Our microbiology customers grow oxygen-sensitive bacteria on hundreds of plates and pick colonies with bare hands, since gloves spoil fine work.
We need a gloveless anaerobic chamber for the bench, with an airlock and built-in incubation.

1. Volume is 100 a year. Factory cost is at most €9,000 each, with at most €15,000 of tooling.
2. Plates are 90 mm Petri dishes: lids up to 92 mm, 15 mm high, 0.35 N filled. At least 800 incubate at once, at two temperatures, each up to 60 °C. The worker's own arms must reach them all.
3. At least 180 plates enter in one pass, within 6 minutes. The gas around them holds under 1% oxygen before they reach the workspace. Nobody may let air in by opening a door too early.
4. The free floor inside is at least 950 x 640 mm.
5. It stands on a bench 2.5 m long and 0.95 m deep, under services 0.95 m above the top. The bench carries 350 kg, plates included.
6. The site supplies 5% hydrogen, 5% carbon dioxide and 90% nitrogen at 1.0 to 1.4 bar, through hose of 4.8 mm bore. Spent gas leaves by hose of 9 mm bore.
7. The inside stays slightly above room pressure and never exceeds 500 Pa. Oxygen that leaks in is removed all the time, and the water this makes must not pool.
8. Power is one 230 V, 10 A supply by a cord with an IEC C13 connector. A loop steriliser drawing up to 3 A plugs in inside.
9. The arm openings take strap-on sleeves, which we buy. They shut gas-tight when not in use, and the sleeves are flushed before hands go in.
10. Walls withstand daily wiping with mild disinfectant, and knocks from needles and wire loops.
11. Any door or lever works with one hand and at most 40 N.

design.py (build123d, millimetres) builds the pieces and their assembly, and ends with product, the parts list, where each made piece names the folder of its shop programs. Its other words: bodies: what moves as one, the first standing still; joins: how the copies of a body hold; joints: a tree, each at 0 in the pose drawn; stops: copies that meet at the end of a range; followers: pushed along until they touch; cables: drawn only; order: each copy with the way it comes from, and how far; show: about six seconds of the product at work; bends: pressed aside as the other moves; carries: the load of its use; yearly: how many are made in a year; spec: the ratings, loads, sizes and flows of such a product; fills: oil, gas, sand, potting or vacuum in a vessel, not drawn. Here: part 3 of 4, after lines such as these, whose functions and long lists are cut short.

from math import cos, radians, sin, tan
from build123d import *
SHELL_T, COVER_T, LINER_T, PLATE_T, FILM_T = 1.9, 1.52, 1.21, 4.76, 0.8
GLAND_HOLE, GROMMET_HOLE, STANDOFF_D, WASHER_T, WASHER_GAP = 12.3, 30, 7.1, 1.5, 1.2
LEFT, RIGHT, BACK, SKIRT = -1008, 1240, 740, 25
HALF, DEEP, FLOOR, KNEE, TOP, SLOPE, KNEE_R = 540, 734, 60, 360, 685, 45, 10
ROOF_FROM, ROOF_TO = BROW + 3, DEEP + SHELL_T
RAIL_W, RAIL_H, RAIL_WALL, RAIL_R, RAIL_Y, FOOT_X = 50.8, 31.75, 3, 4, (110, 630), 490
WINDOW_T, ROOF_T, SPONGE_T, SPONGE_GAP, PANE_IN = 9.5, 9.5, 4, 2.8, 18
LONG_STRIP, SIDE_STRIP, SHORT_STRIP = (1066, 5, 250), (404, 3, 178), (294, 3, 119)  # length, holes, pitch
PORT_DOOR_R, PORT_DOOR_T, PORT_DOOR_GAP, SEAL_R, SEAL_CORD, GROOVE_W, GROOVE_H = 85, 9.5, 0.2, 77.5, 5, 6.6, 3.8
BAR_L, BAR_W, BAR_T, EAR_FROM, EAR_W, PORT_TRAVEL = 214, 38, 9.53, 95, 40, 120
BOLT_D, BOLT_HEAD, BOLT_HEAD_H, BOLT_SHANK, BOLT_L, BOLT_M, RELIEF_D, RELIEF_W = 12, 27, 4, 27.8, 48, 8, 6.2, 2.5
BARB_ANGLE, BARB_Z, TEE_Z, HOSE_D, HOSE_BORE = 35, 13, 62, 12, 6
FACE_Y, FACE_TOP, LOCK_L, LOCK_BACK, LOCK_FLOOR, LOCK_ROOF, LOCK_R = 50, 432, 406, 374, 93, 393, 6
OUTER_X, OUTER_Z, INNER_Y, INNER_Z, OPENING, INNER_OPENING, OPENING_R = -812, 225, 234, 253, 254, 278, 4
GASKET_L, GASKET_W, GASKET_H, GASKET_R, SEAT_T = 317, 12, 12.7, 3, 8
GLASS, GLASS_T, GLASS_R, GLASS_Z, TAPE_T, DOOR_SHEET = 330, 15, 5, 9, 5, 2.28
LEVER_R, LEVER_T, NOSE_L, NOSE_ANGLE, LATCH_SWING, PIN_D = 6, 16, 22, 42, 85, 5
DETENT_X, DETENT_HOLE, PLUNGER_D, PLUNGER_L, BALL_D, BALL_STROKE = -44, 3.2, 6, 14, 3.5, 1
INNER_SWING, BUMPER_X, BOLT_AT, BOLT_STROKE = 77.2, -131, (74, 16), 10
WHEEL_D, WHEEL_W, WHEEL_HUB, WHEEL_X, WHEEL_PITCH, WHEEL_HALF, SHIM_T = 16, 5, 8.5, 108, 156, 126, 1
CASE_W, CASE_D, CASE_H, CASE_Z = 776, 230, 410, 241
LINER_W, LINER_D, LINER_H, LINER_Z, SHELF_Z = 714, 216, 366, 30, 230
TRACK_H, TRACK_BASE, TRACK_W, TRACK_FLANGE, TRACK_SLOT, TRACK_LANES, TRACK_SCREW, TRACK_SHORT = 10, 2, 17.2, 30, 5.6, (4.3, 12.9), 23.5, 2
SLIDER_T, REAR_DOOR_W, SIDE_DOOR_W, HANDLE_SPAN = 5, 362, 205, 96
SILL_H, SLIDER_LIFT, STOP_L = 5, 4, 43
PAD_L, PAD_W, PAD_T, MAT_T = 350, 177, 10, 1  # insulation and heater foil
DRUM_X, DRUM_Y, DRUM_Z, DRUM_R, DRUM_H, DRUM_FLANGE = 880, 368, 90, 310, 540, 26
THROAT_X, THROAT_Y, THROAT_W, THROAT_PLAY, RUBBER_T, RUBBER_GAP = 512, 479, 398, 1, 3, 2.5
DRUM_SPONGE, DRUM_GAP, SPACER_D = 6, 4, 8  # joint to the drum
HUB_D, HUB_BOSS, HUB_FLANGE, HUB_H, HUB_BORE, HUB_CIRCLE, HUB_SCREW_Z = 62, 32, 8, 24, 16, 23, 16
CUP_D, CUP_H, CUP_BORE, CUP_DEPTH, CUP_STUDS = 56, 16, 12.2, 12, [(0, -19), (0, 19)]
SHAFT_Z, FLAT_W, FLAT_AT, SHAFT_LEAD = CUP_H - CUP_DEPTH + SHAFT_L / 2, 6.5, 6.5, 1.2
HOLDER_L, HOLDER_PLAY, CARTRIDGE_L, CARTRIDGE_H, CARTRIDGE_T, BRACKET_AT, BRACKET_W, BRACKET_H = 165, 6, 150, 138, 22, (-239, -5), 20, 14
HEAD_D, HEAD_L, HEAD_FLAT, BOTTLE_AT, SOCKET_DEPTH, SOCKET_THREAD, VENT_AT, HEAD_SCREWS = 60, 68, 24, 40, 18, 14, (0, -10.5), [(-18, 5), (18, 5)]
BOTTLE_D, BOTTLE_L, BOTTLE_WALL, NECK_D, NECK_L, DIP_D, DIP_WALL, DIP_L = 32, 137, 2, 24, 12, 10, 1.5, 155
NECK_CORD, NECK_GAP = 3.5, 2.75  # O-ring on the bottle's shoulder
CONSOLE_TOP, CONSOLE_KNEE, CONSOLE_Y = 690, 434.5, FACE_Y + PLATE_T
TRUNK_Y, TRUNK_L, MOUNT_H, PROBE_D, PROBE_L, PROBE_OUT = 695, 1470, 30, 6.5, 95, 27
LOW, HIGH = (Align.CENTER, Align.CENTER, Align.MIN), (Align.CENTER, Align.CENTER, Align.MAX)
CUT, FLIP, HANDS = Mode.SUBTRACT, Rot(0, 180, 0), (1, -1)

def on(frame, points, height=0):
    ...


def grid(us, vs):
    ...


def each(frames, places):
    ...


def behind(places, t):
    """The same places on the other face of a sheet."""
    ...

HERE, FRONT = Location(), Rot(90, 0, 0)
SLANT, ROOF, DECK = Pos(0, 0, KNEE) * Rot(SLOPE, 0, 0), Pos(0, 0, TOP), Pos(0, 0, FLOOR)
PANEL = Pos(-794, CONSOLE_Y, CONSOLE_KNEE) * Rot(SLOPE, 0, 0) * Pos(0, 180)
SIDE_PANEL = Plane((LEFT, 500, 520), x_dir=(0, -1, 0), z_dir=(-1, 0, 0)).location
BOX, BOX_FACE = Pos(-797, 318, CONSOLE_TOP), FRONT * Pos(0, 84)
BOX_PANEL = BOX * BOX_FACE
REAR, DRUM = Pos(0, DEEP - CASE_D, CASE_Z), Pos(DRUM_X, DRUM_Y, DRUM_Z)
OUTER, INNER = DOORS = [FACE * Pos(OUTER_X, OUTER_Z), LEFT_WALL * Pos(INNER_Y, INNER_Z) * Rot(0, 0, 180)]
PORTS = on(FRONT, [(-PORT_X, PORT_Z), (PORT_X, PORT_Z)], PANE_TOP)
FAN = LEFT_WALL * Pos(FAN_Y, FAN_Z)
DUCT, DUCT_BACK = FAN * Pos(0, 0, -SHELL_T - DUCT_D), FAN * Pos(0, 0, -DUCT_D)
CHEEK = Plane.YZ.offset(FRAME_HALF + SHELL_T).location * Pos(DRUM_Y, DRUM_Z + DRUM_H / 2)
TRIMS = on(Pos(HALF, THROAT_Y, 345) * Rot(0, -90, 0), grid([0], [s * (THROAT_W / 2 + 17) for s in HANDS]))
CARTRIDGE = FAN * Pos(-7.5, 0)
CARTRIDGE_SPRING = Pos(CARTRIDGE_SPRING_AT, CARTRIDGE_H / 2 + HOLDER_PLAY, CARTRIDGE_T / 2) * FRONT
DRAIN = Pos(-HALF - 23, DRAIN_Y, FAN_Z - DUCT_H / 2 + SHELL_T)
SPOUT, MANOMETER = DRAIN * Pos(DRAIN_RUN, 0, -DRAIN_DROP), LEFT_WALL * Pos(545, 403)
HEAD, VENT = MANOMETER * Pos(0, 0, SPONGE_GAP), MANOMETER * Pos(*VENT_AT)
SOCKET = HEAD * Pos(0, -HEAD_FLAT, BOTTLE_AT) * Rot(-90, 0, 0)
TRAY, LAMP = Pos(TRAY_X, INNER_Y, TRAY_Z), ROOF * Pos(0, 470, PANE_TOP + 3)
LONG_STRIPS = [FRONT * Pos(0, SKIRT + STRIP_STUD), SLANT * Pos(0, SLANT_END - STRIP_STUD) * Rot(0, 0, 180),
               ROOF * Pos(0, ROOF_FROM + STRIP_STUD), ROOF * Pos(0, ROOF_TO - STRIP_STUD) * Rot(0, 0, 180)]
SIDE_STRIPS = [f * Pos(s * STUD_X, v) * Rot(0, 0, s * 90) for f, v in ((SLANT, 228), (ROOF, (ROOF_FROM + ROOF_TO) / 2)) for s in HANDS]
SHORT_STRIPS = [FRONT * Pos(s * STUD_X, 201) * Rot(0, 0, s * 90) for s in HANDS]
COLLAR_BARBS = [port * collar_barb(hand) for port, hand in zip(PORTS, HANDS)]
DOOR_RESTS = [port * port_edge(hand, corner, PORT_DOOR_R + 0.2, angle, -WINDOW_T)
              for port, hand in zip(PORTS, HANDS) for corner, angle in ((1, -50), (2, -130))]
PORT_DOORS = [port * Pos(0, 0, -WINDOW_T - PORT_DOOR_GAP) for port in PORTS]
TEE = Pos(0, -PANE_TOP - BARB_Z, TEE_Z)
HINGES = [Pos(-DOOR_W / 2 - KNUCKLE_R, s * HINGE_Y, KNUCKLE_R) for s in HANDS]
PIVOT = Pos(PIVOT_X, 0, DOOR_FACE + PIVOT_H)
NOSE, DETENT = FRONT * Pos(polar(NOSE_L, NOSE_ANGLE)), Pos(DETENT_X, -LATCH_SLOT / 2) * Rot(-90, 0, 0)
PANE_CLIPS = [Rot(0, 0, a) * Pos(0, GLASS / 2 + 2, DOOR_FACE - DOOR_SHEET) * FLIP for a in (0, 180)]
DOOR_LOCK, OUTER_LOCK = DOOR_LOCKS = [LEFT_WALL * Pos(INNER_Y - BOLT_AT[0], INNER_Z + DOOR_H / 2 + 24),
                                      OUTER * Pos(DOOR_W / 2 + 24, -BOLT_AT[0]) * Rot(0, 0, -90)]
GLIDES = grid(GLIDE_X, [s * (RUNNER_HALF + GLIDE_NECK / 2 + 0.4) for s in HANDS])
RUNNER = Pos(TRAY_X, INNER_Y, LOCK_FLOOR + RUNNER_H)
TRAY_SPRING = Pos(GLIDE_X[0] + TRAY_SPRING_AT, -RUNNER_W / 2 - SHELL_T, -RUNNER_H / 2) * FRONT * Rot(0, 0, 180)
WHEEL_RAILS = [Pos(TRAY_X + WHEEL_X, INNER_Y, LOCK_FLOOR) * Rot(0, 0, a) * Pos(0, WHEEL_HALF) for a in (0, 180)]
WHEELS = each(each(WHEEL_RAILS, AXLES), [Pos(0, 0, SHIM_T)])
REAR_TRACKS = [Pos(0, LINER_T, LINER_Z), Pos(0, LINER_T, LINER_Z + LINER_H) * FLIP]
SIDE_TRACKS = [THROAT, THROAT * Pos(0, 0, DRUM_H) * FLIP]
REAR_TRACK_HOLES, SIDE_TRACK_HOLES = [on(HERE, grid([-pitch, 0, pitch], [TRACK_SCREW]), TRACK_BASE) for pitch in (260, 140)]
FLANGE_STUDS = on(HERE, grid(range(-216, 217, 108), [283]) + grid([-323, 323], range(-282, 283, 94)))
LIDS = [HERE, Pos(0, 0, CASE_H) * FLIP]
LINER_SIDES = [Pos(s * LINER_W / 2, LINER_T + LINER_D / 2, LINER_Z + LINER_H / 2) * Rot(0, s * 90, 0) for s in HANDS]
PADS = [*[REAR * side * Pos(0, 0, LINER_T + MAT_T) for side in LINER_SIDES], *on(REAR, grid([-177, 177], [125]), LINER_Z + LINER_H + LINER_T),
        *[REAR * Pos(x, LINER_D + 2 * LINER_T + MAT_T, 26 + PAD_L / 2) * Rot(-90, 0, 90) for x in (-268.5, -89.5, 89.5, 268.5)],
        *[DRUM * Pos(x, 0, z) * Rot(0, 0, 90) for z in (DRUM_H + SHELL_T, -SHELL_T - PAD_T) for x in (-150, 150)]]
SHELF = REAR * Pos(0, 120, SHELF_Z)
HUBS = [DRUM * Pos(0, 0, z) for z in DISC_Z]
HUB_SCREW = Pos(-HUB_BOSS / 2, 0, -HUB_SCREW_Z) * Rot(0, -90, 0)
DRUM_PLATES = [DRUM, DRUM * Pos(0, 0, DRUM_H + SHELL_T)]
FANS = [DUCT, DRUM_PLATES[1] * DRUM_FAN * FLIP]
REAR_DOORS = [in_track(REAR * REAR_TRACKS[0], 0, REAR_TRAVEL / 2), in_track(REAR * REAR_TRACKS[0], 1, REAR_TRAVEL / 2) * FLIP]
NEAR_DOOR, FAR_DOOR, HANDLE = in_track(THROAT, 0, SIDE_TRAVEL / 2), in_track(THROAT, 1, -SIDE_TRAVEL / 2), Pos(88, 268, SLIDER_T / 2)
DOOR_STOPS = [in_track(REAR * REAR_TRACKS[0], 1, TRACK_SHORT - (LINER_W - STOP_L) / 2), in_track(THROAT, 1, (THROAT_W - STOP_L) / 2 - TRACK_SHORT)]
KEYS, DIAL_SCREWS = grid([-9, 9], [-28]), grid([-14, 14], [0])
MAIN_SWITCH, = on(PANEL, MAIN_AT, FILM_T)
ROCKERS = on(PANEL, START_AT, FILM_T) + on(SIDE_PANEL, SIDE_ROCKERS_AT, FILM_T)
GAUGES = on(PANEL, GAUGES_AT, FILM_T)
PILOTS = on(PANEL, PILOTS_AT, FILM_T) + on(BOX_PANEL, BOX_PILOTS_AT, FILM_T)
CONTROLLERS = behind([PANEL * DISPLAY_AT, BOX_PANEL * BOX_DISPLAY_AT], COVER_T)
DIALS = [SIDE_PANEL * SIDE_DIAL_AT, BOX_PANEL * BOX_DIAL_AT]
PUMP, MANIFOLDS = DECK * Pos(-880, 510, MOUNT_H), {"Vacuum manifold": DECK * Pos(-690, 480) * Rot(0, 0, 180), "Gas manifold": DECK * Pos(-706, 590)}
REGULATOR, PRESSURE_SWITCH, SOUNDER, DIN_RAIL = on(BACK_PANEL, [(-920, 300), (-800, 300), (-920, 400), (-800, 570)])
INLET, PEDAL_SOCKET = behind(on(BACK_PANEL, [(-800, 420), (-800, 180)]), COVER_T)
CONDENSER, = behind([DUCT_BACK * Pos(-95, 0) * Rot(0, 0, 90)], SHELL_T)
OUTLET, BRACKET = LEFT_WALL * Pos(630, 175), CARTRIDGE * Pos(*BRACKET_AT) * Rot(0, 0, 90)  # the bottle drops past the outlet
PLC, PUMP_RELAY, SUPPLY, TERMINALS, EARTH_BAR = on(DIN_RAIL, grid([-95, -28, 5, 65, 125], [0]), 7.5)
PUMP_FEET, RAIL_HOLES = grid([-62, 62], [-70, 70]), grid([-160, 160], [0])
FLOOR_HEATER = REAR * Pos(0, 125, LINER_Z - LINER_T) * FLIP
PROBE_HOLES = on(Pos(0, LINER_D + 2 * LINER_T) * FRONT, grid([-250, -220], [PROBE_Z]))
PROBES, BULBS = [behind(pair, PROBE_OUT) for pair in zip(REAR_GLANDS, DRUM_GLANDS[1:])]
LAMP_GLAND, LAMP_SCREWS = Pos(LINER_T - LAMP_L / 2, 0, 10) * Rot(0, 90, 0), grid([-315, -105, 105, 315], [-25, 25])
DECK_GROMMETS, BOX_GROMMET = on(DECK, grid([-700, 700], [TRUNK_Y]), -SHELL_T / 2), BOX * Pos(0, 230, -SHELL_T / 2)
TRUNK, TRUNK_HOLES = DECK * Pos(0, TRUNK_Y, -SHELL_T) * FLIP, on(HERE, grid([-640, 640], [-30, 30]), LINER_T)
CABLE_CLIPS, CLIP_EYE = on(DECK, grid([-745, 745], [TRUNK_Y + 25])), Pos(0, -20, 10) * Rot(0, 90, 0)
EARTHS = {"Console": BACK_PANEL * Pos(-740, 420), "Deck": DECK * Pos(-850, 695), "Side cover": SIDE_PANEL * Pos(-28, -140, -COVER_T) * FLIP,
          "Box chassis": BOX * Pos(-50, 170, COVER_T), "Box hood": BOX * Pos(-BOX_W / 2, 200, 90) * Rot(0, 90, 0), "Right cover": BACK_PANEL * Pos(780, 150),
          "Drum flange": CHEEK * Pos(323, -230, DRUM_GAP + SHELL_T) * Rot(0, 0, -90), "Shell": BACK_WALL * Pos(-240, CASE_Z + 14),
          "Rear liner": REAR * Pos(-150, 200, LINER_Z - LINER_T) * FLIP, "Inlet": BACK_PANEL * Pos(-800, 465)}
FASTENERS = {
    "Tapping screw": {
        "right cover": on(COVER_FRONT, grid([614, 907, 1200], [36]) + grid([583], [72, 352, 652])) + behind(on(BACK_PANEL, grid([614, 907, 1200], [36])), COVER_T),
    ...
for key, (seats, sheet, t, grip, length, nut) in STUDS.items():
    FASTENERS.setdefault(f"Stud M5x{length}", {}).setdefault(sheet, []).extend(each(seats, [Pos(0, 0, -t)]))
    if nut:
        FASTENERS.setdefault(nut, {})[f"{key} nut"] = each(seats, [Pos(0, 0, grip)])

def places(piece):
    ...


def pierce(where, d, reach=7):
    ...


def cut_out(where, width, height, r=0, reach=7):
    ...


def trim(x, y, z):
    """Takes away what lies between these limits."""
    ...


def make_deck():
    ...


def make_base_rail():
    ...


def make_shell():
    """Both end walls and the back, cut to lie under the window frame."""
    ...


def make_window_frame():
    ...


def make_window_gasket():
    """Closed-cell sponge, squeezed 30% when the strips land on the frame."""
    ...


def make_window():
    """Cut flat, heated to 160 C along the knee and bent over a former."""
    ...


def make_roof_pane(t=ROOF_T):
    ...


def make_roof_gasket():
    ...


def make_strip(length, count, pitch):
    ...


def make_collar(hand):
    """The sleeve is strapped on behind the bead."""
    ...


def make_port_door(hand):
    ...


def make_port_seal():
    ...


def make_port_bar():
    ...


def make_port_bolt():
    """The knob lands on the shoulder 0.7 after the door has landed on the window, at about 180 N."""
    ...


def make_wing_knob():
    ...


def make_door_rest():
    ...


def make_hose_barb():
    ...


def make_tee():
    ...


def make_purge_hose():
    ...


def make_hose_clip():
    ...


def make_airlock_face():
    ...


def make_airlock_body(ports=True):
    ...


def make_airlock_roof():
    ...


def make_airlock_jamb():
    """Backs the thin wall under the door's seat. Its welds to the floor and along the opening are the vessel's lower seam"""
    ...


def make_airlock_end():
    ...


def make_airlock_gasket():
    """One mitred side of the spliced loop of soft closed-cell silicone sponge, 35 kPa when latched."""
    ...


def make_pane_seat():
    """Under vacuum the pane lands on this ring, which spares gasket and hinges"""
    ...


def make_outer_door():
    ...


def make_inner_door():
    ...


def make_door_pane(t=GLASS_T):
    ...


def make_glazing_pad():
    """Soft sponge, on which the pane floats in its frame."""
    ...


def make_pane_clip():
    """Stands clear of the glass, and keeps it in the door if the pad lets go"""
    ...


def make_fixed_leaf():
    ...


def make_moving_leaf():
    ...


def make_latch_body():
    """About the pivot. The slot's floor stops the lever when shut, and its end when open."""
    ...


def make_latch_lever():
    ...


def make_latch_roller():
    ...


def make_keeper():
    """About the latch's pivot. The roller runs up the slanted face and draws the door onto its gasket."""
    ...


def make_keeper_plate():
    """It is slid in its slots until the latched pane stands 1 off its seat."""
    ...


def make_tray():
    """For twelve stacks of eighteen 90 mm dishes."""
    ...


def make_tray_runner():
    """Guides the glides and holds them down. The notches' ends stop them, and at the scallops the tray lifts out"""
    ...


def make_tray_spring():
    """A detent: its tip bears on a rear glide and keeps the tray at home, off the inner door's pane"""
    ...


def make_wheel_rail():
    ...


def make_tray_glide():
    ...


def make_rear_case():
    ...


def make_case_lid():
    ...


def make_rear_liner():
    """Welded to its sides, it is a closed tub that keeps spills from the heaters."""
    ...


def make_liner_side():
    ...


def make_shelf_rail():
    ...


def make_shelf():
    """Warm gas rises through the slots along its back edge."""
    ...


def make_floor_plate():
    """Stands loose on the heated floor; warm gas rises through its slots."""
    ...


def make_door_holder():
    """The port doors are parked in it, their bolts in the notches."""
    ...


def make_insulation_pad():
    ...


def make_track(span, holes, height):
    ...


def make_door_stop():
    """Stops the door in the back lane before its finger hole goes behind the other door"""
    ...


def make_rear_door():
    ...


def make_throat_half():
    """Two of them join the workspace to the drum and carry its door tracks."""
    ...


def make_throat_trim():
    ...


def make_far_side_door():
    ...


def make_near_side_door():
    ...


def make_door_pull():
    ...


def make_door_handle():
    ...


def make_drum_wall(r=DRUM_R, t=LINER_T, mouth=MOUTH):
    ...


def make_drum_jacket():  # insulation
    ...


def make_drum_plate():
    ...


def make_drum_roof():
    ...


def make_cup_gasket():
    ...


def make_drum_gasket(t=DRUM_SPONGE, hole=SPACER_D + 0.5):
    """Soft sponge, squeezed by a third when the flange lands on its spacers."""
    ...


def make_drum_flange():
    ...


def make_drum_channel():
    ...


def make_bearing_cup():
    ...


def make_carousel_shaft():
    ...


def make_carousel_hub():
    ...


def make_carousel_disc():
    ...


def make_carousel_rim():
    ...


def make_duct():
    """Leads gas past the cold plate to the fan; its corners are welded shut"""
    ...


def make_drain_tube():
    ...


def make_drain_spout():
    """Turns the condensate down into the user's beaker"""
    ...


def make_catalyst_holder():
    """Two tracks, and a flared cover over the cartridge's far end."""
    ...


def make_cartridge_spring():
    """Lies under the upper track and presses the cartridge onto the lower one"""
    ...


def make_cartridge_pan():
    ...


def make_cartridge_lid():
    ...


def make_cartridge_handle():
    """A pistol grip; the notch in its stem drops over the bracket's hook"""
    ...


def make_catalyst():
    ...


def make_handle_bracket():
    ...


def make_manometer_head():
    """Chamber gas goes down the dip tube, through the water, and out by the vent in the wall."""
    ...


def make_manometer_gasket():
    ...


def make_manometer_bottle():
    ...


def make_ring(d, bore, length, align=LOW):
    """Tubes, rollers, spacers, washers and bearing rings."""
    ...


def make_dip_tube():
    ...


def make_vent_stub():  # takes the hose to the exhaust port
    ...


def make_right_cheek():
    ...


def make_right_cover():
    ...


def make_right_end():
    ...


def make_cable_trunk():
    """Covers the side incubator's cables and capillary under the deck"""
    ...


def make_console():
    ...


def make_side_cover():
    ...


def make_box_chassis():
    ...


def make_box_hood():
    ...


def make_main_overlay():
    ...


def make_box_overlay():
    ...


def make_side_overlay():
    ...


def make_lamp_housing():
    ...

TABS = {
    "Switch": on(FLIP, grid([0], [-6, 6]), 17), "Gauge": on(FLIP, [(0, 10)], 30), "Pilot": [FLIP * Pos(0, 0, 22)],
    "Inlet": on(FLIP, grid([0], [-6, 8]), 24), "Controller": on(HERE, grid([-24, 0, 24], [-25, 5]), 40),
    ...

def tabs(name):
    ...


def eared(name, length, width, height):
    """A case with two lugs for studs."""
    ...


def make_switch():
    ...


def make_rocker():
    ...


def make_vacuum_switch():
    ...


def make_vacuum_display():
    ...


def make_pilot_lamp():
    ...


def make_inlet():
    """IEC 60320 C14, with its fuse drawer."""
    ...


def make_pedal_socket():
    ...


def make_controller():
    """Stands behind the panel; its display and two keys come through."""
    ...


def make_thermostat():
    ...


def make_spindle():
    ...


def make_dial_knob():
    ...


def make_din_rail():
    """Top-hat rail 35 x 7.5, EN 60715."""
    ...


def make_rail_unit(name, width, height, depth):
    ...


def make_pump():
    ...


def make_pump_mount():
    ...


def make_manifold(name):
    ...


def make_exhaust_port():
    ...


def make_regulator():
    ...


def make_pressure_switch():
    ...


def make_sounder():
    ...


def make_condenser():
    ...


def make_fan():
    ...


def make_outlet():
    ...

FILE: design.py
def make_door_lock():
    with BuildPart() as lock:
        eared("Door lock", 28, 42, 27)
        with Locations((0, -10.5, BOLT_AT[1])):
            Box(10.2, 41, 7.2, mode=CUT)
        cut_out([Pos(0, BOLT_STROKE / 2 - 8, 27)], 5.4, BOLT_STROKE + 6, reach=8)
        tabs("Door lock")
    return lock.part


def make_lock_bolt():
    """The closing door pushes it back by its bevel. The pin ends 2 below the case, so freeing it by hand takes a screwdriver"""
    with BuildPart() as bolt:
        with BuildSketch(Plane.YZ), Locations((0, BOLT_AT[1])):
            Polygon((-31, -3.5), (0, -3.5), (0, 3.5), (-23, 3.5), (-31, -3), align=None)
        extrude(amount=5, both=True)
        with Locations((0, -8, BOLT_AT[1])):
            Cylinder(2.5, 9, align=LOW)
    return bolt.part


def make_plunger_body():
    with BuildPart() as body:
        Cylinder(PLUNGER_D / 2, PLUNGER_L, align=HIGH)
        pierce([HERE], BALL_D - 0.15, 1)
        pierce([Pos(0, 0, -4.4)], BALL_D + 0.1, 4.2)
        cut_out([Pos(0, 0, -PLUNGER_L)], 1, PLUNGER_D, reach=1.2)
    return body.part


def make_plunger_ball():
    with BuildPart() as ball:
        with Locations((0, 0, BALL_STROKE - BALL_D / 2)):
            Sphere(BALL_D / 2)
    return ball.part


def make_door_sensor():
    with BuildPart() as sensor:
        with Locations((0, 0, -24)):
            Cylinder(4, 51.5, align=LOW)
        tabs("Sensor")
    return sensor.part


def heater_terminal(name):
    with Locations(*TABS[name]):
        Box(24, 16, 8, align=HIGH)
    tabs(name)


def make_floor_heater():
    with BuildPart() as heater:
        Box(680, 100, MAT_T, align=LOW)
        heater_terminal("Floor heater")
    return heater.part


def make_wall_heater():
    """Wraps both sides and the back of the liner, so that no wall runs much warmer than the dishes."""
    width, back = LINER_W + 2 * LINER_T, LINER_D + 2 * LINER_T
    with BuildPart() as heater:
        with Locations((0, back + MAT_T, LINER_Z + 4)):
            Box(width + 2 * MAT_T, 200, 340, align=(Align.CENTER, Align.MAX, Align.MIN))
        trim((-width / 2, width / 2), (0, back), (0, CASE_H))
        heater_terminal("Wall heater")
    return heater.part


def make_drum_heater():
    with BuildPart() as heater:
        add(make_drum_wall(DRUM_R + LINER_T, MAT_T, 290))
        heater_terminal("Drum heater")
    return heater.part


def make_probe():
    with BuildPart() as probe:
        Cylinder(PROBE_D / 2, PROBE_L, align=HIGH)
        Cylinder(4, 1.5, align=HIGH)
        tabs("Probe")
    return probe.part


def make_cable_clip():
    with BuildPart() as clip:
        with Locations((0, -7)):
            Box(12, 26, 2, align=LOW)
        with Locations(CLIP_EYE):
            Cylinder(9.8, 12)
            Hole(8)
        pierce([HERE], 5.3)
    return clip.part


def make_led_panel():
    with BuildPart() as panel:
        Box(730, 140, 24 - LINER_T, align=LOW)
        pierce(on(HERE, LAMP_SCREWS, 24), 4, 9)
        tabs("Led panel")
    return panel.part


def make_grommet():
    with BuildPart() as grommet:
        Cylinder(18.5, 6)
        Cylinder(18.5, SHELL_T, mode=CUT)
        Cylinder(GROMMET_HOLE / 2, SHELL_T)
        Hole(12)
    return grommet.part


def make_gland():
    with BuildPart() as gland:
        Cylinder(8.3, 22, align=LOW)
        fillet(gland.edges().sort_by(Axis.Z)[-1], 3)
        Cylinder(6, 8, align=HIGH)
        Hole(PROBE_D / 2)
    return gland.part


def make_earth_tag():
    with BuildPart() as tag:
        with BuildSketch():
            with Locations((5, 0)):
                SlotOverall(20, 10)
            Circle(2.65, mode=CUT)
        extrude(amount=0.8)
    return tag.part


def make_rivet_nut():
    with BuildPart() as nut:
        Cylinder(8, 1.5, align=HIGH)
        Cylinder(5.5, 12.9, align=LOW)
        Hole(4)
    return nut.part


def make_foot():
    with BuildPart() as foot:
        with BuildSketch(Plane.XZ):
            Polygon((0, 0), (20, 0), (20, 3.6), (9, 12), (4, 12), (4, 51), (0, 51), align=None)
        revolve()
        with BuildSketch(Plane.XY.offset(12)):
            RegularPolygon(5, 6, major_radius=False)
        extrude(amount=5)
    return foot.part


def make_rod(d, length, bore=0, align=LOW):
    """Studs, pins, set screws, standoffs and bumpers."""
    with BuildPart() as rod:
        Cylinder(d / 2, length, align=align)
        if bore:
            pierce([Pos(0, 0, length)], bore, length / 2)
    return rod.part


def make_screw(length, d=4, head=7.6, height=2.2, crown=1.8, key=2.5, socket=1.5):
    with BuildPart() as screw:
        Cylinder(head / 2, height, align=LOW)
        fillet(screw.edges().sort_by(Axis.Z)[-1], crown)
        Cylinder(d / 2, length, align=HIGH)
        with BuildSketch(Plane.XY.offset(height)):
            RegularPolygon(key / 2, 6, major_radius=False)
        extrude(amount=-socket, mode=CUT)
    return screw.part


def make_nut(d, flats, height):
    with BuildPart() as nut:
        with BuildSketch():
            RegularPolygon(flats / 2, 6, major_radius=False)
            Circle(d / 2, mode=CUT)
        extrude(amount=height)
    return nut.part


def make_washer(bore, d):
    return make_ring(d, bore, WASHER_T)


def make_dome_nut():
    with BuildPart() as nut:
        Cylinder(3.8, 10, align=LOW)
        fillet(nut.edges().sort_by(Axis.Z)[-1], 3.6)
        add(make_nut(5, 8, 4))
        pierce([HERE], 5, 6)
    return nut.part


def make_clinch_nut():
    with BuildPart() as nut:
        Cylinder(3.95, 2, align=LOW)
        Cylinder(2.7, 0.9, align=HIGH)
        Hole(2)
    return nut.part


def make_bottle_seal():
    with BuildPart() as seal:
        Torus((NECK_D + NECK_CORD) / 2, NECK_CORD / 2)
    return seal.part


def at(where, piece, shift=HERE):
    return [place * shift * piece for place in where]


if __name__ == "__main__":
    roof_middle = ROOF * Pos(0, (ROOF_FROM + ROOF_TO) / 2)
    rail_z, feet = FLOOR - SHELL_T - RAIL_H, grid([-FOOT_X, FOOT_X], RAIL_Y)
    gasket_sides = [Rot(0, 0, a) * Pos(0, (GASKET_L - GASKET_W) / 2, GASKET_H / 2) for a in range(0, 360, 90)]
    seal_seats = each(PORT_DOORS, [Pos(0, 0, SEAL_CORD / 2 - GROOVE_H)])
    hose_ends = each(COLLAR_BARBS, [Pos(0, 0, 12)]) + [TEE * Pos(x, 0) * Rot(0, 90, 90) for x in (-12, 12)]
    assembly = Compound(children=[
        make_deck(),  # Deck-1
        *at(on(HERE, grid([0], RAIL_Y), rail_z + RAIL_H / 2), make_base_rail()),  # Base rail
        *at(on(HERE, feet, rail_z), make_rivet_nut()),  # Rivet nut
        *at(on(HERE, feet), make_foot()),  # Levelling foot
        *at(on(HERE, feet, rail_z - 5.5), make_nut(8, 13, 4)),  # Foot nut
        make_shell(),  # Shell-1
        make_window_frame(),  # Window frame-1
        make_window_gasket(),  # Window gasket-1
        make_window(),  # Window-1
        roof_middle * make_roof_gasket(),  # Roof gasket-1
        roof_middle * Pos(0, 0, SPONGE_GAP) * make_roof_pane(),  # Roof pane-1
        *at(LONG_STRIPS, make_strip(*LONG_STRIP)),  # Long strip
        *at(SIDE_STRIPS, make_strip(*SIDE_STRIP)),  # Side strip
        *at(SHORT_STRIPS, make_strip(*SHORT_STRIP)),  # Short strip
        PORTS[0] * make_collar(1),  # Left collar-1
        PORTS[1] * make_collar(-1),  # Right collar-1
        PORT_DOORS[0] * make_port_door(1),  # Left port door-1
        PORT_DOORS[1] * make_port_door(-1),  # Right port door-1
        *at([seal_seats[0], seal_seats[1] * FLIP], make_port_seal()),  # Port seal
        *at(PORT_DOORS, make_port_bolt(), Pos(0, 0, -PORT_DOOR_T)),  # Port bolt
        *at(PORTS, make_port_bar()),  # Port bar
        *at(PORTS, make_wing_knob(), Pos(0, 0, BAR_T)),  # Wing knob
        *at(DOOR_RESTS, make_door_rest()),  # Door rest
        TEE * make_tee(),  # Hose tee-1
        *at([TEE, TEE * Rot(0, 0, 180)], make_purge_hose()),  # Purge hose
        *at(hose_ends, make_hose_clip()),  # Hose clip
        make_airlock_face(),  # Airlock face-1
        make_airlock_body(),  # Airlock body-1
        Pos(-HALF - SHELL_T, CONSOLE_Y, LOCK_ROOF) * make_airlock_roof(),  # Airlock roof-1
        make_airlock_jamb(),  # Airlock jamb-1
        Pos(-HALF - SHELL_T - LOCK_L, CONSOLE_Y, LOCK_FLOOR - PLATE_T) * make_airlock_end(),  # Airlock end-1
        *at(each(DOORS, gasket_sides), make_airlock_gasket()),  # Airlock gasket
        *at(DOORS, make_pane_seat()),  # Pane seat
        OUTER * make_outer_door(),  # Outer door-1
        INNER * make_inner_door(),  # Inner door-1
        *at(DOORS, make_door_pane(), Pos(0, 0, GLASS_Z)),  # Door pane
        *at(DOORS, make_glazing_pad(), Pos(0, 0, GLASS_Z + GLASS_T)),  # Glazing pad
        *at(each(DOORS, PANE_CLIPS), make_pane_clip()),  # Pane clip
        *at(each(DOORS, HINGES), make_fixed_leaf()),  # Hinge fixed leaf
        *at(each(DOORS, HINGES), make_moving_leaf()),  # Hinge moving leaf
        *at(DOORS, make_latch_body(), PIVOT),  # Latch body
        *at(DOORS, make_latch_lever(), PIVOT * FRONT),  # Latch lever
        *at(DOORS, make_rod(PIN_D, 32), PIVOT * FRONT * Pos(0, 0, -16)),  # Latch pin
        *at(DOORS, make_latch_roller(), PIVOT * NOSE),  # Latch roller
        *at(DOORS, make_rod(PIN_D, LEVER_T), PIVOT * NOSE * Pos(0, 0, -LEVER_T / 2)),  # Roller pin
        *at(DOORS, make_plunger_body(), PIVOT * DETENT),  # Ball plunger
        *at(DOORS, make_plunger_ball(), PIVOT * DETENT),  # Plunger ball
        *at(DOORS, make_keeper(), PIVOT * FRONT),  # Keeper
        *at(DOORS, make_keeper_plate()),  # Keeper plate
        *at(DOOR_LOCKS, make_door_lock()),  # Door lock
        *at(DOOR_LOCKS, make_lock_bolt()),  # Lock bolt
        TRAY * make_tray(),  # Tray-1
        RUNNER * make_tray_runner(),  # Tray runner-1
        RUNNER * TRAY_SPRING * make_tray_spring(),  # Tray spring-1
        *at(on(TRAY, GLIDES), make_tray_glide()),  # Tray glide
        *at(WHEEL_RAILS, make_wheel_rail()),  # Wheel rail
        *at(WHEELS, make_ring(SPACER_D, 5.3, SHIM_T, HIGH)),  # Wheel shim
        *at(WHEELS, make_ring(WHEEL_HUB, 5, WHEEL_W)),  # Wheel inner ring
        *at(WHEELS, make_ring(WHEEL_D, WHEEL_HUB + 0.1, WHEEL_W)),  # Wheel outer ring
        REAR * make_rear_case(),  # Rear case-1
        *at(each([REAR], LIDS), make_case_lid()),  # Case lid
        REAR * make_rear_liner(),  # Rear liner-1
        *at(each([REAR], LINER_SIDES), make_liner_side()),  # Liner side
        *at([SHELF, SHELF * Rot(0, 0, 180)], make_shelf_rail(), Pos(LINER_W / 2, 0)),  # Shelf rail
        SHELF * make_shelf(),  # Shelf-1
        REAR * Pos(0, 0, LINER_Z) * make_floor_plate(),  # Floor plate-1
        REAR * FRONT * Pos(BUMPER_X, INNER_Z - CASE_Z) * FLIP * make_rod(12, 3, align=HIGH),  # Door bumper-1
        REAR * Pos(71, CASE_D / 2) * make_door_holder(),  # Door holder-1
        REAR * REAR_TRACKS[0] * make_track(LINER_W, REAR_TRACK_HOLES, SILL_H),  # Rear sill-1
        REAR * REAR_TRACKS[1] * make_track(LINER_W, REAR_TRACK_HOLES, TRACK_H),  # Rear track-1
        *at(DOOR_STOPS, make_door_stop()),  # Door stop
        *at(REAR_DOORS, make_rear_door()),  # Rear door
        *at(PADS, make_insulation_pad()),  # Insulation pad
        DRUM * make_drum_wall(),  # Drum wall-1
        DRUM * make_drum_jacket(),  # Drum jacket-1
        DRUM_PLATES[0] * make_drum_plate(),  # Drum plate-1
        DRUM_PLATES[1] * make_drum_roof(),  # Drum roof-1
        DRUM_PLATES[1] * make_cup_gasket(),  # Cup gasket-1
        *at(behind(DRUM_PLATES[:1], SHELL_T) + DRUM_PLATES[1:], make_drum_channel()),  # Drum channel
        *at([DRUM * Pos(0, 0, CUP_H), DRUM_PLATES[1] * Pos(0, 0, RUBBER_GAP) * FLIP], make_bearing_cup()),  # Bearing cup
        DRUM * Pos(0, 0, SHAFT_Z) * make_carousel_shaft(),  # Carousel shaft-1
        *at(HUBS, make_carousel_hub()),  # Carousel hub
        *at(HUBS, make_rod(6, 10, align=HIGH), HUB_SCREW * Pos(0, 0, 10 + FLAT_AT - HUB_BOSS / 2)),  # Set screw
        *at(HUBS, make_carousel_disc()),  # Carousel disc
        *at(HUBS, make_carousel_rim()),  # Carousel rim
        CHEEK * make_drum_gasket(),  # Drum gasket-1
        *at(each([CHEEK], FLANGE_STUDS), make_ring(SPACER_D, 5.3, DRUM_GAP)),  # Flange spacer
        CHEEK * Pos(0, 0, DRUM_GAP) * make_drum_flange(),  # Drum flange-1
        *at(SIDE_TRACKS, make_throat_half()),  # Throat half
        *at(TRIMS, make_throat_trim()),  # Throat trim
        SIDE_TRACKS[0] * make_track(THROAT_W, SIDE_TRACK_HOLES, SILL_H),  # Side sill-1
        SIDE_TRACKS[1] * make_track(THROAT_W, SIDE_TRACK_HOLES, TRACK_H),  # Side track-1
        FAR_DOOR * make_far_side_door(),  # Far side door-1
        NEAR_DOOR * make_near_side_door(),  # Near side door-1
        NEAR_DOOR * HANDLE * make_door_handle(),  # Door handle-1
        NEAR_DOOR * Pos(-60, 285, SLIDER_T / 2) * make_door_pull(),  # Door pull-1
        DUCT * make_duct(),  # Duct-1
        DRAIN * make_drain_tube(),  # Drain tube-1
        SPOUT * make_drain_spout(),  # Drain spout-1
        *at(FANS, make_fan(), Pos(0, 0, 20)),  # Fan
        CONDENSER * make_condenser(),  # Condenser-1

        FAN * make_catalyst_holder(),  # Catalyst holder-1
        FAN * CARTRIDGE_SPRING * make_cartridge_spring(),  # Cartridge spring-1
        CARTRIDGE * make_cartridge_pan(),  # Cartridge pan-1
        CARTRIDGE * Pos(0, 0, CARTRIDGE_T) * make_cartridge_lid(),  # Cartridge lid-1
        CARTRIDGE * Pos(0, 0, CARTRIDGE_T + LINER_T) * make_cartridge_handle(),  # Cartridge handle-1
        CARTRIDGE * Pos(0, 0, LINER_T) * make_catalyst(),  # Catalyst-1
        BRACKET * make_handle_bracket(),  # Handle bracket-1
        MANOMETER * make_manometer_gasket(),  # Manometer gasket-1
        HEAD * make_manometer_head(),  # Manometer head-1
        SOCKET * Pos(0, 0, NECK_L - NECK_GAP) * make_manometer_bottle(),  # Manometer bottle-1
        SOCKET * Pos(0, 0, -NECK_GAP / 2) * make_bottle_seal(),  # Bottle seal-1
        SOCKET * Pos(0, 0, HEAD_FLAT + HEAD_D / 2) * make_dip_tube(),  # Dip tube-1
        VENT * make_vent_stub(),  # Vent stub-1
        OUTLET * make_outlet(),  # Outlet-1
        make_right_cheek(),  # Right cheek-1
        make_right_cover(),  # Right cover-1
        Pos(RIGHT, SHELL_T, SKIRT) * make_right_end(),  # Right end-1
        TRUNK * make_cable_trunk(),  # Cable trunk-1
        *at(CABLE_CLIPS, make_cable_clip()),  # Cable clip
        make_console(),  # Console-1
        make_side_cover(),  # Side cover-1
        BOX * make_box_chassis(),  # Box chassis-1
        BOX * make_box_hood(),  # Box hood-1
        PANEL * make_main_overlay(),  # Main overlay-1
        BOX_PANEL * make_box_overlay(),  # Box overlay-1
        SIDE_PANEL * make_side_overlay(),  # Side overlay-1
        LAMP * make_lamp_housing(),  # Lamp housing-1
        LAMP * make_led_panel(),  # LED panel-1
        *at(on(LAMP, grid([-350, 0, 350], [-55, 55])), make_rod(12, 3, align=HIGH)),  # Lamp foot
        MAIN_SWITCH * make_switch(),  # Main switch-1
        MAIN_SWITCH * make_rocker(),  # Main rocker-1
        *at(ROCKERS, make_switch()),  # Cycle switch
        *at(ROCKERS, make_rocker()),  # Cycle rocker
        *at(GAUGES, make_vacuum_switch()),  # Vacuum switch
        *at(GAUGES, make_vacuum_display()),  # Vacuum display
        *at(PILOTS, make_pilot_lamp()),  # Pilot lamp
        *at(CONTROLLERS, make_controller()),  # Temperature controller
        *at(DIALS, make_thermostat()),  # Limit thermostat
        *at(DIALS, make_spindle()),  # Thermostat spindle
        *at(DIALS, make_dial_knob()),  # Dial knob
        INLET * make_inlet(),  # Mains inlet-1
        PEDAL_SOCKET * make_pedal_socket(),  # Pedal socket-1
        DIN_RAIL * make_din_rail(),  # DIN rail-1
        PLC * make_rail_unit("Plc", 110, 100, 48),  # PLC-1
        SUPPLY * make_rail_unit("Supply", 40, 125, 113),  # Power supply-1
        TERMINALS * make_rail_unit("Terminals", 62, 50, 40),  # Terminal block-1
        PUMP_RELAY * make_rail_unit("Relay", 6.2, 90, 76),  # Pump relay-1
        EARTH_BAR * make_rail_unit("Earth bar", 48, 50, 40),  # Earth terminals-1
        *at(on(PUMP, PUMP_FEET, -MOUNT_H), make_pump_mount()),  # Pump mount
        PUMP * make_pump(),  # Vacuum pump-1
        MANIFOLDS["Vacuum manifold"] * make_manifold("Vacuum manifold"),  # Vacuum manifold-1
        MANIFOLDS["Gas manifold"] * make_manifold("Gas manifold"),  # Gas manifold-1
        REGULATOR * make_regulator(),  # Regulator-1
        PRESSURE_SWITCH * make_pressure_switch(),  # Pressure switch-1
        SOUNDER * make_sounder(),  # Sounder-1
        FLOOR_HEATER * make_floor_heater(),  # Floor heater-1
        REAR * make_wall_heater(),  # Wall heater-1
        DRUM * make_drum_heater(),  # Drum heater-1
        *at(PROBES, make_probe()),  # Temperature probe
        *at(BULBS, make_rod(PROBE_D, PROBE_L, align=HIGH)),  # Capillary phial
        *at(each([REAR], PROBE_HOLES), make_washer(5.3, 16), FLIP),  # Probe washer
        *at([*DECK_GROMMETS, BOX_GROMMET], make_grommet()),  # Grommet
        *at(EARTHS.values(), make_earth_tag()),  # Earth tag
        *at(places("Exhaust port"), make_exhaust_port()),  # Exhaust port
        *at(places("Stud M4x10"), make_rod(4, 10)),  # Stud M4x10
        *at(places("Stud M5x8"), make_rod(5, 8)),  # Stud M5x8
        *at(places("Stud M5x12"), make_rod(5, 12)),  # Stud M5x12
        *at(places("Stud M5x15"), make_rod(5, 15)),  # Stud M5x15
        *at(places("Stud M5x20"), make_rod(5, 20)),  # Stud M5x20
        *at(places("Stud M5x25"), make_rod(5, 25)),  # Stud M5x25
        *at(places("Stud M5x30"), make_rod(5, 30)),  # Stud M5x30
        *at(places("Nut"), make_nut(5, 8, 4.7)),  # Nut
        *at(places("Lock nut"), make_nut(5, 8, 6.2)),  # Lock nut
        *at(places("Lock nut M3"), make_nut(3, 5.5, 4)),  # Lock nut M3
        *at(places("Dome nut"), make_dome_nut()),  # Dome nut
        *at(places("Tapping screw"), make_screw(9.5, 4.2, 8, 3.5)),  # Tapping screw
        *at(places("Screw M3x8"), make_screw(8, 3, 5.7, 1.65, 1.4, 2, 1)),  # Screw M3x8
        *at(places("Screw M4x6"), make_screw(6)),  # Screw M4x6
        *at(places("Screw M4x10"), make_screw(10)),  # Screw M4x10
        *at(places("Screw M4x14"), make_screw(14)),  # Screw M4x14
        *at(places("Fan screw"), make_screw(30)),  # Fan screw
        *at(places("Clinch nut"), make_clinch_nut()),  # Clinch nut
        *at(places("Standoff"), make_rod(STANDOFF_D, 20, 4)),  # Standoff
        *at(places("Hose barb"), make_hose_barb()),  # Hose barb
        *at(places("Barb nut"), make_nut(10, 16, 5)),  # Barb nut
        *at(places("Cable gland"), make_gland()),  # Cable gland
        *at(places("Gland nut"), make_nut(12, 15, 2.8)),  # Gland nut
        *at(places("Barb washer"), make_washer(10, 14)),  # Barb washer
        *at(places("Gland washer"), make_washer(12, 16)),  # Gland washer
        *at(places("Sensor washer"), make_washer(8, 13)),  # Sensor washer
        *at(places("Door sensor"), make_door_sensor()),  # Door sensor
        *at(places("Sensor nut"), make_nut(8, 13, 4)),  # Sensor nut
    ])


# ---- The product

STAINLESS, STEEL, ALUMINIUM, WHITE, BLACK = "stainless steel 304", "steel DC01", "aluminium 6061-T6", "#e4e5e7 paint", "black plastic"
HOSE_WHITE, SEAL_RED = "#ecebe4 rubber", "#8e1c24 rubber"
UP, DOWN, AHEAD, ASTERN, TO_LEFT, TO_RIGHT = (0, 0, 1), (0, 0, -1), (0, -1, 0), (0, 1, 0), (-1, 0, 0), (1, 0, 0)


def made(material, finish, *names, **more):
    return {name: {"folder": name.lower().replace(" ", "_"), "material": material, "finish": finish, **more} for name in names}


def bought(what, grams, material="PA6", finish=BLACK, **more):
    return {"bought": what, "material": material, "finish": finish, "grams": grams, **more}


def thread(male, d, pitch, start, end, where=((0, 0),)):
    return [{"male": male, "d": d, "pitch": pitch, "from": [x, y, start], "to": [x, y, end]} for x, y in where]


def point(place, x=0, y=0, z=0):
    return list((place * Pos(x, y, z)).position)


def way(place, x=0, y=0, z=1):
    return [round(v, 6) for v in (place * Pos(x, y, z)).position - place.position]


def some(piece, *numbers):
    return [f"{piece}-{n}" for n in numbers]


def first(piece, count):
    return some(piece, *range(1, count + 1))


def group_of(piece, key):
    """The copies of a fastener that hold one thing, with their places."""
    keys = [k for k, group in FASTENERS[piece].items() for _ in group]
    return {f"{piece}-{n}": place for n, (k, place) in enumerate(zip(keys, places(piece)), 1) if k == key}


def put(copies, side=None, travel=30, **more):
    return {"put": [copies] if isinstance(copies, str) else copies, **({"from": side, "travel": travel} if side else {}), **more}


def drive(*keys, via=()):
    """Steps that put fasteners in along their axes; studs and standoffs come from behind."""
    steps = {}
    for key, piece in grid(keys, FASTENERS):
        for name, place in group_of(piece, key).items():
            side = tuple(way(place, z=-1 if piece.startswith("St") else 1))
            travel = 32 if piece.startswith(("Fan", "St", "Door", "Sensor")) or key == "exhaust" else 15
            steps.setdefault((key, piece, side), put([], path=[[travel * v for v in side], *via]))["put"].append(name)
    return list(steps.values())


def aside(name, steps, side=None, travel=30, **more):
    return [{"group": name, "steps": steps}, put(f"@{name}", side, travel, **more)]


def joined(how, host, *copies):
    return [[copy, host, how] for copy in copies]


HINGE_UNIT, LOCK_UNIT = "stainless stop hinge 80 x 55 x 3, pin 6, opens to 90 degrees", "solenoid bolt lock 24 V 5 W, stroke 10, spring return, hand release by screwdriver"
PLUNGER_UNIT = "ball plunger M6 x 14, slot, stainless, 7 to 14 N"
MAIN_UNIT, CYCLE_UNIT = "lit rocker switch 31 x 25, cut-out 28.5 x 22, 2-pole, 16 A, 230 V, 5 N", "rocker switch 31 x 25, cut-out 28.5 x 22, 24 V, 5 N"
LIMIT_UNIT, GAUGE_UNIT = "capillary limit thermostat 30-90 C, 16 A 250 V, 30 N mm", "digital vacuum switch 40 x 40, 0 to -100 kPa, 24 V 1 W"
# Sleeves, cuffs, foot switch and mains cord are accessories that strap or plug on
pieces = {
    **made(STAINLESS, WHITE, "Shell", "Window frame", "Airlock face", "Right cheek", "Rear case", "Case lid"),
    **made(STAINLESS, "stainless steel", "Deck", "Base rail", "Airlock body", "Airlock roof", "Airlock jamb", "Airlock end", "Keeper", "Keeper plate", "Tray", "Tray runner", "Port bolt",
           "Rear liner", "Liner side", "Shelf rail", "Shelf", "Door holder", "Drum wall", "Drum plate", "Drum roof", "Drum channel", "Drum flange", "Throat half",
           "Carousel shaft", "Duct", "Drain tube", "Catalyst holder", "Cartridge pan", "Cartridge lid", "Cartridge handle", "Handle bracket",
           "Pane clip", "Wheel rail", "Floor plate", "Vent stub", "Cable trunk", "Throat trim"),
    **made(STEEL, WHITE, "Long strip", "Side strip", "Short strip", "Outer door", "Inner door", "Right cover", "Right end", "Console", "Side cover", "Box chassis", "Box hood", "Lamp housing"),
    **made("acrylic", "clear", "Window", "Roof pane", "Left collar", "Right collar", "Left port door", "Right port door", "Door rest", "Door stop",
           "Far side door", "Near side door", "Door pull", "Manometer head", "Dip tube", "Pane seat"),
    **made("acrylic", "#0c0a0a plastic", "Rear door"),
    # All foams are closed-cell sponge: silicone at the airlock's gaskets, EPDM elsewhere
    **made("foam", "black rubber", "Window gasket", "Roof gasket", "Glazing pad", "Insulation pad", "Drum jacket", "Manometer gasket", "Drum gasket"),
    **made("rubber EPDM", "black rubber", "Cup gasket"),
    **made("foam", SEAL_RED, "Airlock gasket"),
    **made("soda-lime glass", "clear", "Door pane"),
    **made("borosilicate glass 3.3", "clear", "Manometer bottle"),
    **made(ALUMINIUM, "black anodised", "Latch body", "Latch lever"),
    **made(ALUMINIUM, "aluminium", "Carousel hub"),
    **made("aluminium 5052-H32", "aluminium", "Carousel disc", "Carousel rim", "Port bar"),
    **made("aluminium 6063-T6", "aluminium", "Rear track", "Side track", "Rear sill", "Side sill"),
    **made("phosphor bronze", "bronze", "Latch roller"),
    **made("acetal (POM)", "white plastic", "Tray glide", "Bearing cup"),
    **made("PET", "#35343b plastic", "Main overlay", "Box overlay", "Side overlay"),
    **made("stainless spring steel 301", "stainless steel", "Tray spring", "Cartridge spring", flexible=True),
    **{name: {"bought": size, "finish": "stainless steel"} for name, size in {
        **{f"Stud M5x{n}": f"STUD M5x{n}" for n in (8, 12, 15, 20, 25, 30)}, **{f"Screw M4x{n}": f"ISO7380 M4x{n}" for n in (6, 10, 14)},
        "Fan screw": "ISO7380 M4x30", "Nut": "ISO4032 M5", "Dome nut": "DIN1587 M5", "Tapping screw": "TAPPING 4.2x9.5", "Clinch nut": "CLINCH M4",
        "Lock nut": "ISO7040 M5", "Barb nut": "ISO4035 M10x1", "Sensor nut": "ISO4035 M8x1", "Latch pin": "ISO2338 5x32", "Set screw": "ISO4026 M6x10",
        "Screw M3x8": "ISO7380 M3x8", "Lock nut M3": "ISO10511 M3",
        "Roller pin": "ISO2338 5x16", "Stud M4x10": "STUD M4x10", "Foot nut": "ISO4035 M8", "Wheel inner ring": "BEARING 625", "Wheel outer ring": "BEARING 625"}.items()},
    "Cable gland": {"bought": "GLAND M12"}, "Lamp foot": {"bought": "FOOT 12x3"}, "Door bumper": {"bought": "FOOT 12x3", "finish": HOSE_WHITE},
    "Bottle seal": {"bought": "ORING 24x3.5", "finish": SEAL_RED},
    **{f"{name} washer": bought(f"flat EPDM sealing washer {size} x 1.5", 0.2, "rubber EPDM", "black rubber")
       for name, size in (("Barb", "10 x 14"), ("Gland", "12 x 16"), ("Sensor", "8 x 13"), ("Probe", "5.3 x 16"))},
    "Wheel shim": bought("shim ring 5.3 x 8 x 1", 0.2, STAINLESS, "stainless steel"), "Flange spacer": bought("spacer sleeve 5.3 x 8 x 4", 0.9, STAINLESS, "stainless steel"),
    "Ball plunger": bought(PLUNGER_UNIT, 2.4, STAINLESS, "blackened steel", threads=thread(True, PLUNGER_D, 1, -PLUNGER_L, 0)),
    "Plunger ball": bought(PLUNGER_UNIT, 0.2, "hardened steel", "stainless steel"),
    "Pump mount": bought("waisted rubber buffer mount 20 x 30 M5, steel stud and tapped bush, 8 N/mm", 14, "rubber NR", "black rubber",
                         threads=thread(False, 5, 0.8, 0, 11) + thread(True, 5, 0.8, MOUNT_H, MOUNT_H + 10)),
    "Exhaust port": bought("bulkhead hose coupling M12x1.5, hose 9 mm, nylon", 4, finish="white plastic", threads=thread(True, 12, 1.5, 0, -8)),
    "Drain spout": bought("silicone hose elbow 6 x 9", 3, "silicone", "clear"),
    "Cable clip": bought("rubber-lined P-clip 16, hole M5", 8, STAINLESS, "stainless steel"),
    "Standoff": bought("blind round weld boss M4, 7.1 x 20", 5, STAINLESS, "stainless steel", threads=thread(False, 4, 0.7, 20, 10)),
    "Gland nut": bought("hex lock nut M12x1.5, 15 across flats, 2.8 high", 2.3, "brass", "nickel", threads=thread(False, 12, 1.5, 0, 2.8)),
    "Rivet nut": bought("rivet nut M8, round body 11 x 16.5, head 16", 7, "zinc steel", "zinc steel", threads=thread(False, 8, 1.25, 4.9, 12.9)),
    "Levelling foot": bought("swivel levelling foot M8, 51 high, pad 40, for 200 kg", 29, "zinc steel", "zinc steel", threads=thread(True, 8, 1.25, 17, 51)),
    "Port seal": bought("hollow silicone O-ring 250 x 5", 10, "silicone", "clear"),
    "Wing knob": bought("wing knob 75, M8 through", 22, threads=thread(False, BOLT_M, 1.25, 0, 19)),
    "Hose barb": bought("hose barb fitting M10x1, hose 6 mm, straight, nylon", 2, finish="white plastic", threads=thread(True, 10, 1, 0, -10)),
    "Hose tee": bought("barbed tee for 6 mm hose, nylon", 3, finish="white plastic"),
    "Purge hose": bought("vacuum hose 6 x 12, EPDM, 140 long", 14, "rubber EPDM", HOSE_WHITE, tube=HOSE_D),
    "Hose clip": bought("ratchet hose clip 12, nylon", 1, finish="white plastic"),
    "Hinge fixed leaf": bought(HINGE_UNIT, 55, STAINLESS, "stainless steel"), "Hinge moving leaf": bought(HINGE_UNIT, 22, STAINLESS, "stainless steel"),
    "Door lock": bought(LOCK_UNIT, 120, STAINLESS, "stainless steel"), "Lock bolt": bought(LOCK_UNIT, 15, STAINLESS, "blackened steel"),
    "Door handle": bought("bridge handle 96, M4", 25, threads=thread(False, 4, 0.7, 0, 12, grid([0], [-HANDLE_SPAN / 2, HANDLE_SPAN / 2]))),
    "Fan": bought("axial fan 80 x 80 x 25, 24 V 2.4 W, 64 m3/h, to 85 C", 74),
    "Condenser": bought("thermoelectric cooler 24 V 40 W with heat sink and fan", 600, "aluminium", "aluminium"),
    "Catalyst": bought("porous catalyst pad: palladium on alumina pellets in stainless mesh", 250, "stainless steel mesh", "blackened steel"),
    "Outlet": bought("surface socket outlet 230 V, CEE 7/3, IP54 with flap and 30 mA RCD", 220, "PC V0", "white plastic"),
    "LED panel": bought("LED light panel 24 V 20 W, 730 x 140", 900, "aluminium", "white, lit", threads=thread(False, 4, 0.7, 24 - LINER_T, 15, LAMP_SCREWS)),
    "Main switch": bought(MAIN_UNIT, 11), "Main rocker": bought(MAIN_UNIT, 4, "PC", "green, lit"),
    "Cycle switch": bought(CYCLE_UNIT, 11), "Cycle rocker": bought(CYCLE_UNIT, 4),
    "Vacuum switch": bought(GAUGE_UNIT, 45, finish="white plastic"), "Vacuum display": bought(GAUGE_UNIT, 1, "PC"),
    "Pilot lamp": bought("snap-in indicator lamp 8 mm, LED, 24 V 0.3 W", 3, "PC", "#77777c plastic"),
    "Temperature controller": bought("behind-panel temperature controller 230 V 5 W, Pt100, relay 5 A, two 24 V lamp outputs", 160, "PC V0", "#1b1b1f plastic"),
    "Limit thermostat": bought(LIMIT_UNIT, 65, "bakelite", threads=thread(False, 4, 0.7, -COVER_T, -8, DIAL_SCREWS)),
    "Thermostat spindle": bought(LIMIT_UNIT, 6, "zinc steel", "zinc steel"),
    "Capillary phial": bought("phial 6.5 x 95 of the limit thermostat, on its capillary", 30, STAINLESS, "stainless steel"),
    "Dial knob": bought("fluted pointer knob 28, skirt 38, push-on for a 6 mm D spindle", 6, "ABS"),
    "Mains inlet": bought("fused mains inlet IEC 60320 C14, fuse T 10 A, snap-in", 17),
    "Pedal socket": bought("snap-in jack socket 6.35 for the foot switch, 24 V", 10),
    "DIN rail": bought("top-hat rail 35 x 7.5, 340 long", 108, "zinc steel", "zinc steel"),
    "PLC": bought("PLC 24 V 12 W, 14 in, 20 relay out, 110 wide", 415, "PC V0", "light grey plastic"),
    "Power supply": bought("rail power supply 24 V 5 A 120 W", 432, "PC V0", "light grey plastic"),
    "Terminal block": bought("rail distribution terminal block 230 V 16 A", 90, "PA6 V0", "light grey plastic"),
    "Pump relay": bought("rail relay module, coil 24 V, contact 230 V 6 A, reinforced insulation", 29, "PA6-GF30 V0", "light grey plastic"),
    "Earth terminals": bought("rail earth terminal block, 8 ways, 2.5 mm2", 80, "PA6 V0", "green plastic"),
    "Vacuum pump": bought("diaphragm vacuum pump 230 V 180 W, 60 l/min, with thermal cut-out", 5500, "aluminium", "aluminium"),
    "Vacuum manifold": bought("manifold of two 2/2 solenoid valves 24 V 5 W, closed at rest", 550, "aluminium", "aluminium"),
    "Gas manifold": bought("manifold of three 2/2 solenoid valves 24 V 5 W, closed at rest, orifices 3, 3 and 0.8", 750, "aluminium", "aluminium"),
    "Regulator": bought("gas regulator 0.2 to 1.4 bar with HEPA filter", 320, "aluminium", "aluminium"),
    "Pressure switch": bought("diaphragm pressure switch 125 Pa, 24 V", 90),
    "Sounder": bought("piezo sounder 24 V 0.3 W", 15, "ABS"),
    **{f"{name} heater": bought(f"self-adhesive foil heater 230 V {watts} W with thermal fuse, {size}", grams, "aluminium", "aluminium")
       for name, watts, size, grams in (("Floor", 30, "680 x 100", 50), ("Wall", 170, "1115 x 340", 240), ("Drum", 400, "1560 x 540", 500))},
    "Temperature probe": bought("sheathed Pt100 probe 6.5 x 95", 15, STAINLESS, "stainless steel"),
    "Door sensor": bought("inductive sensor M8, two-wire, 24 V", 12, STAINLESS, "stainless steel", threads=thread(True, 8, 1, -24, 27)),
    "Grommet": bought("open cable grommet, hole 30, bore 24, groove 2", 4, "rubber", "black rubber"),
    "Earth tag": bought("ring terminal M5, bare", 1, "copper", "tin"),
}
pieces["Port bolt"]["threads"] = thread(True, BOLT_M, 1.25, BOLT_SHANK + RELIEF_W, BOLT_L)
pieces["Manometer bottle"]["threads"] = thread(True, NECK_D, 2, 0, 2 - NECK_L)
pieces["Manometer head"]["threads"] = [{"male": False, "d": NECK_D, "pitch": 2, "from": [0, -HEAD_FLAT, BOTTLE_AT], "to": [0, SOCKET_THREAD - HEAD_FLAT, BOTTLE_AT]}]

RAIL_UNITS = ["PLC-1", "Pump relay-1", "Power supply-1", "Terminal block-1", "Earth terminals-1"]
FEELERS = [[f"Temperature probe-{n}", f"Capillary phial-{n}"] for n in (1, 2)]
FEELER_GLANDS = list(group_of("Cable gland", "wall gland"))[3:5] + list(group_of("Cable gland", "drum gland"))[1:]
joins = [
    # TIG seams, gas-tight round the workspace, airlock, drum and duct; their beads close the corner reliefs, are dressed flush under strips and seals, and are not drawn
    *joined("weld", "Deck-1", "Base rail-1", "Base rail-2", "Shell-1", "Window frame-1", "Airlock face-1", "Right cheek-1"),
    *joined("weld", "Shell-1", "Window frame-1", "Airlock face-1", "Airlock body-1", "Airlock jamb-1", "Duct-1", "Drain tube-1", "Vent stub-1", *first("Throat half", 2)),
    *joined("weld", "Right cheek-1", "Window frame-1", *first("Throat half", 2)), *joined("weld", "Throat half-1", "Throat half-2"),
    *joined("weld", "Drum flange-1", "Drum wall-1", "Drum plate-1", "Drum roof-1"),
    *joined("weld", "Airlock body-1", "Airlock face-1", "Airlock end-1", "Tray runner-1", *first("Wheel rail", 2)), *joined("weld", "Airlock face-1", "Airlock end-1"),
    *joined("weld", "Airlock roof-1", "Airlock body-1", "Airlock face-1", "Airlock end-1", "Shell-1"),
    *joined("weld", "Airlock jamb-1", "Airlock body-1", "Airlock face-1", "Airlock roof-1"),
    *joined("weld", "Duct-1", "Drain tube-1"), *joined("weld", "Rear case-1", "Rear liner-1"), *joined("weld", "Case lid-1", "Door holder-1"),
    *joined("weld", "Right cover-1", "Right end-1"), *joined("weld", "Cartridge lid-1", "Cartridge pan-1", "Cartridge handle-1"),
    # Acrylic cement, silicone adhesive and adhesive backings
    *joined("glue", "Window-1", "Left collar-1", "Right collar-1", *first("Door rest", 4)), *joined("glue", "Near side door-1", "Door pull-1"),
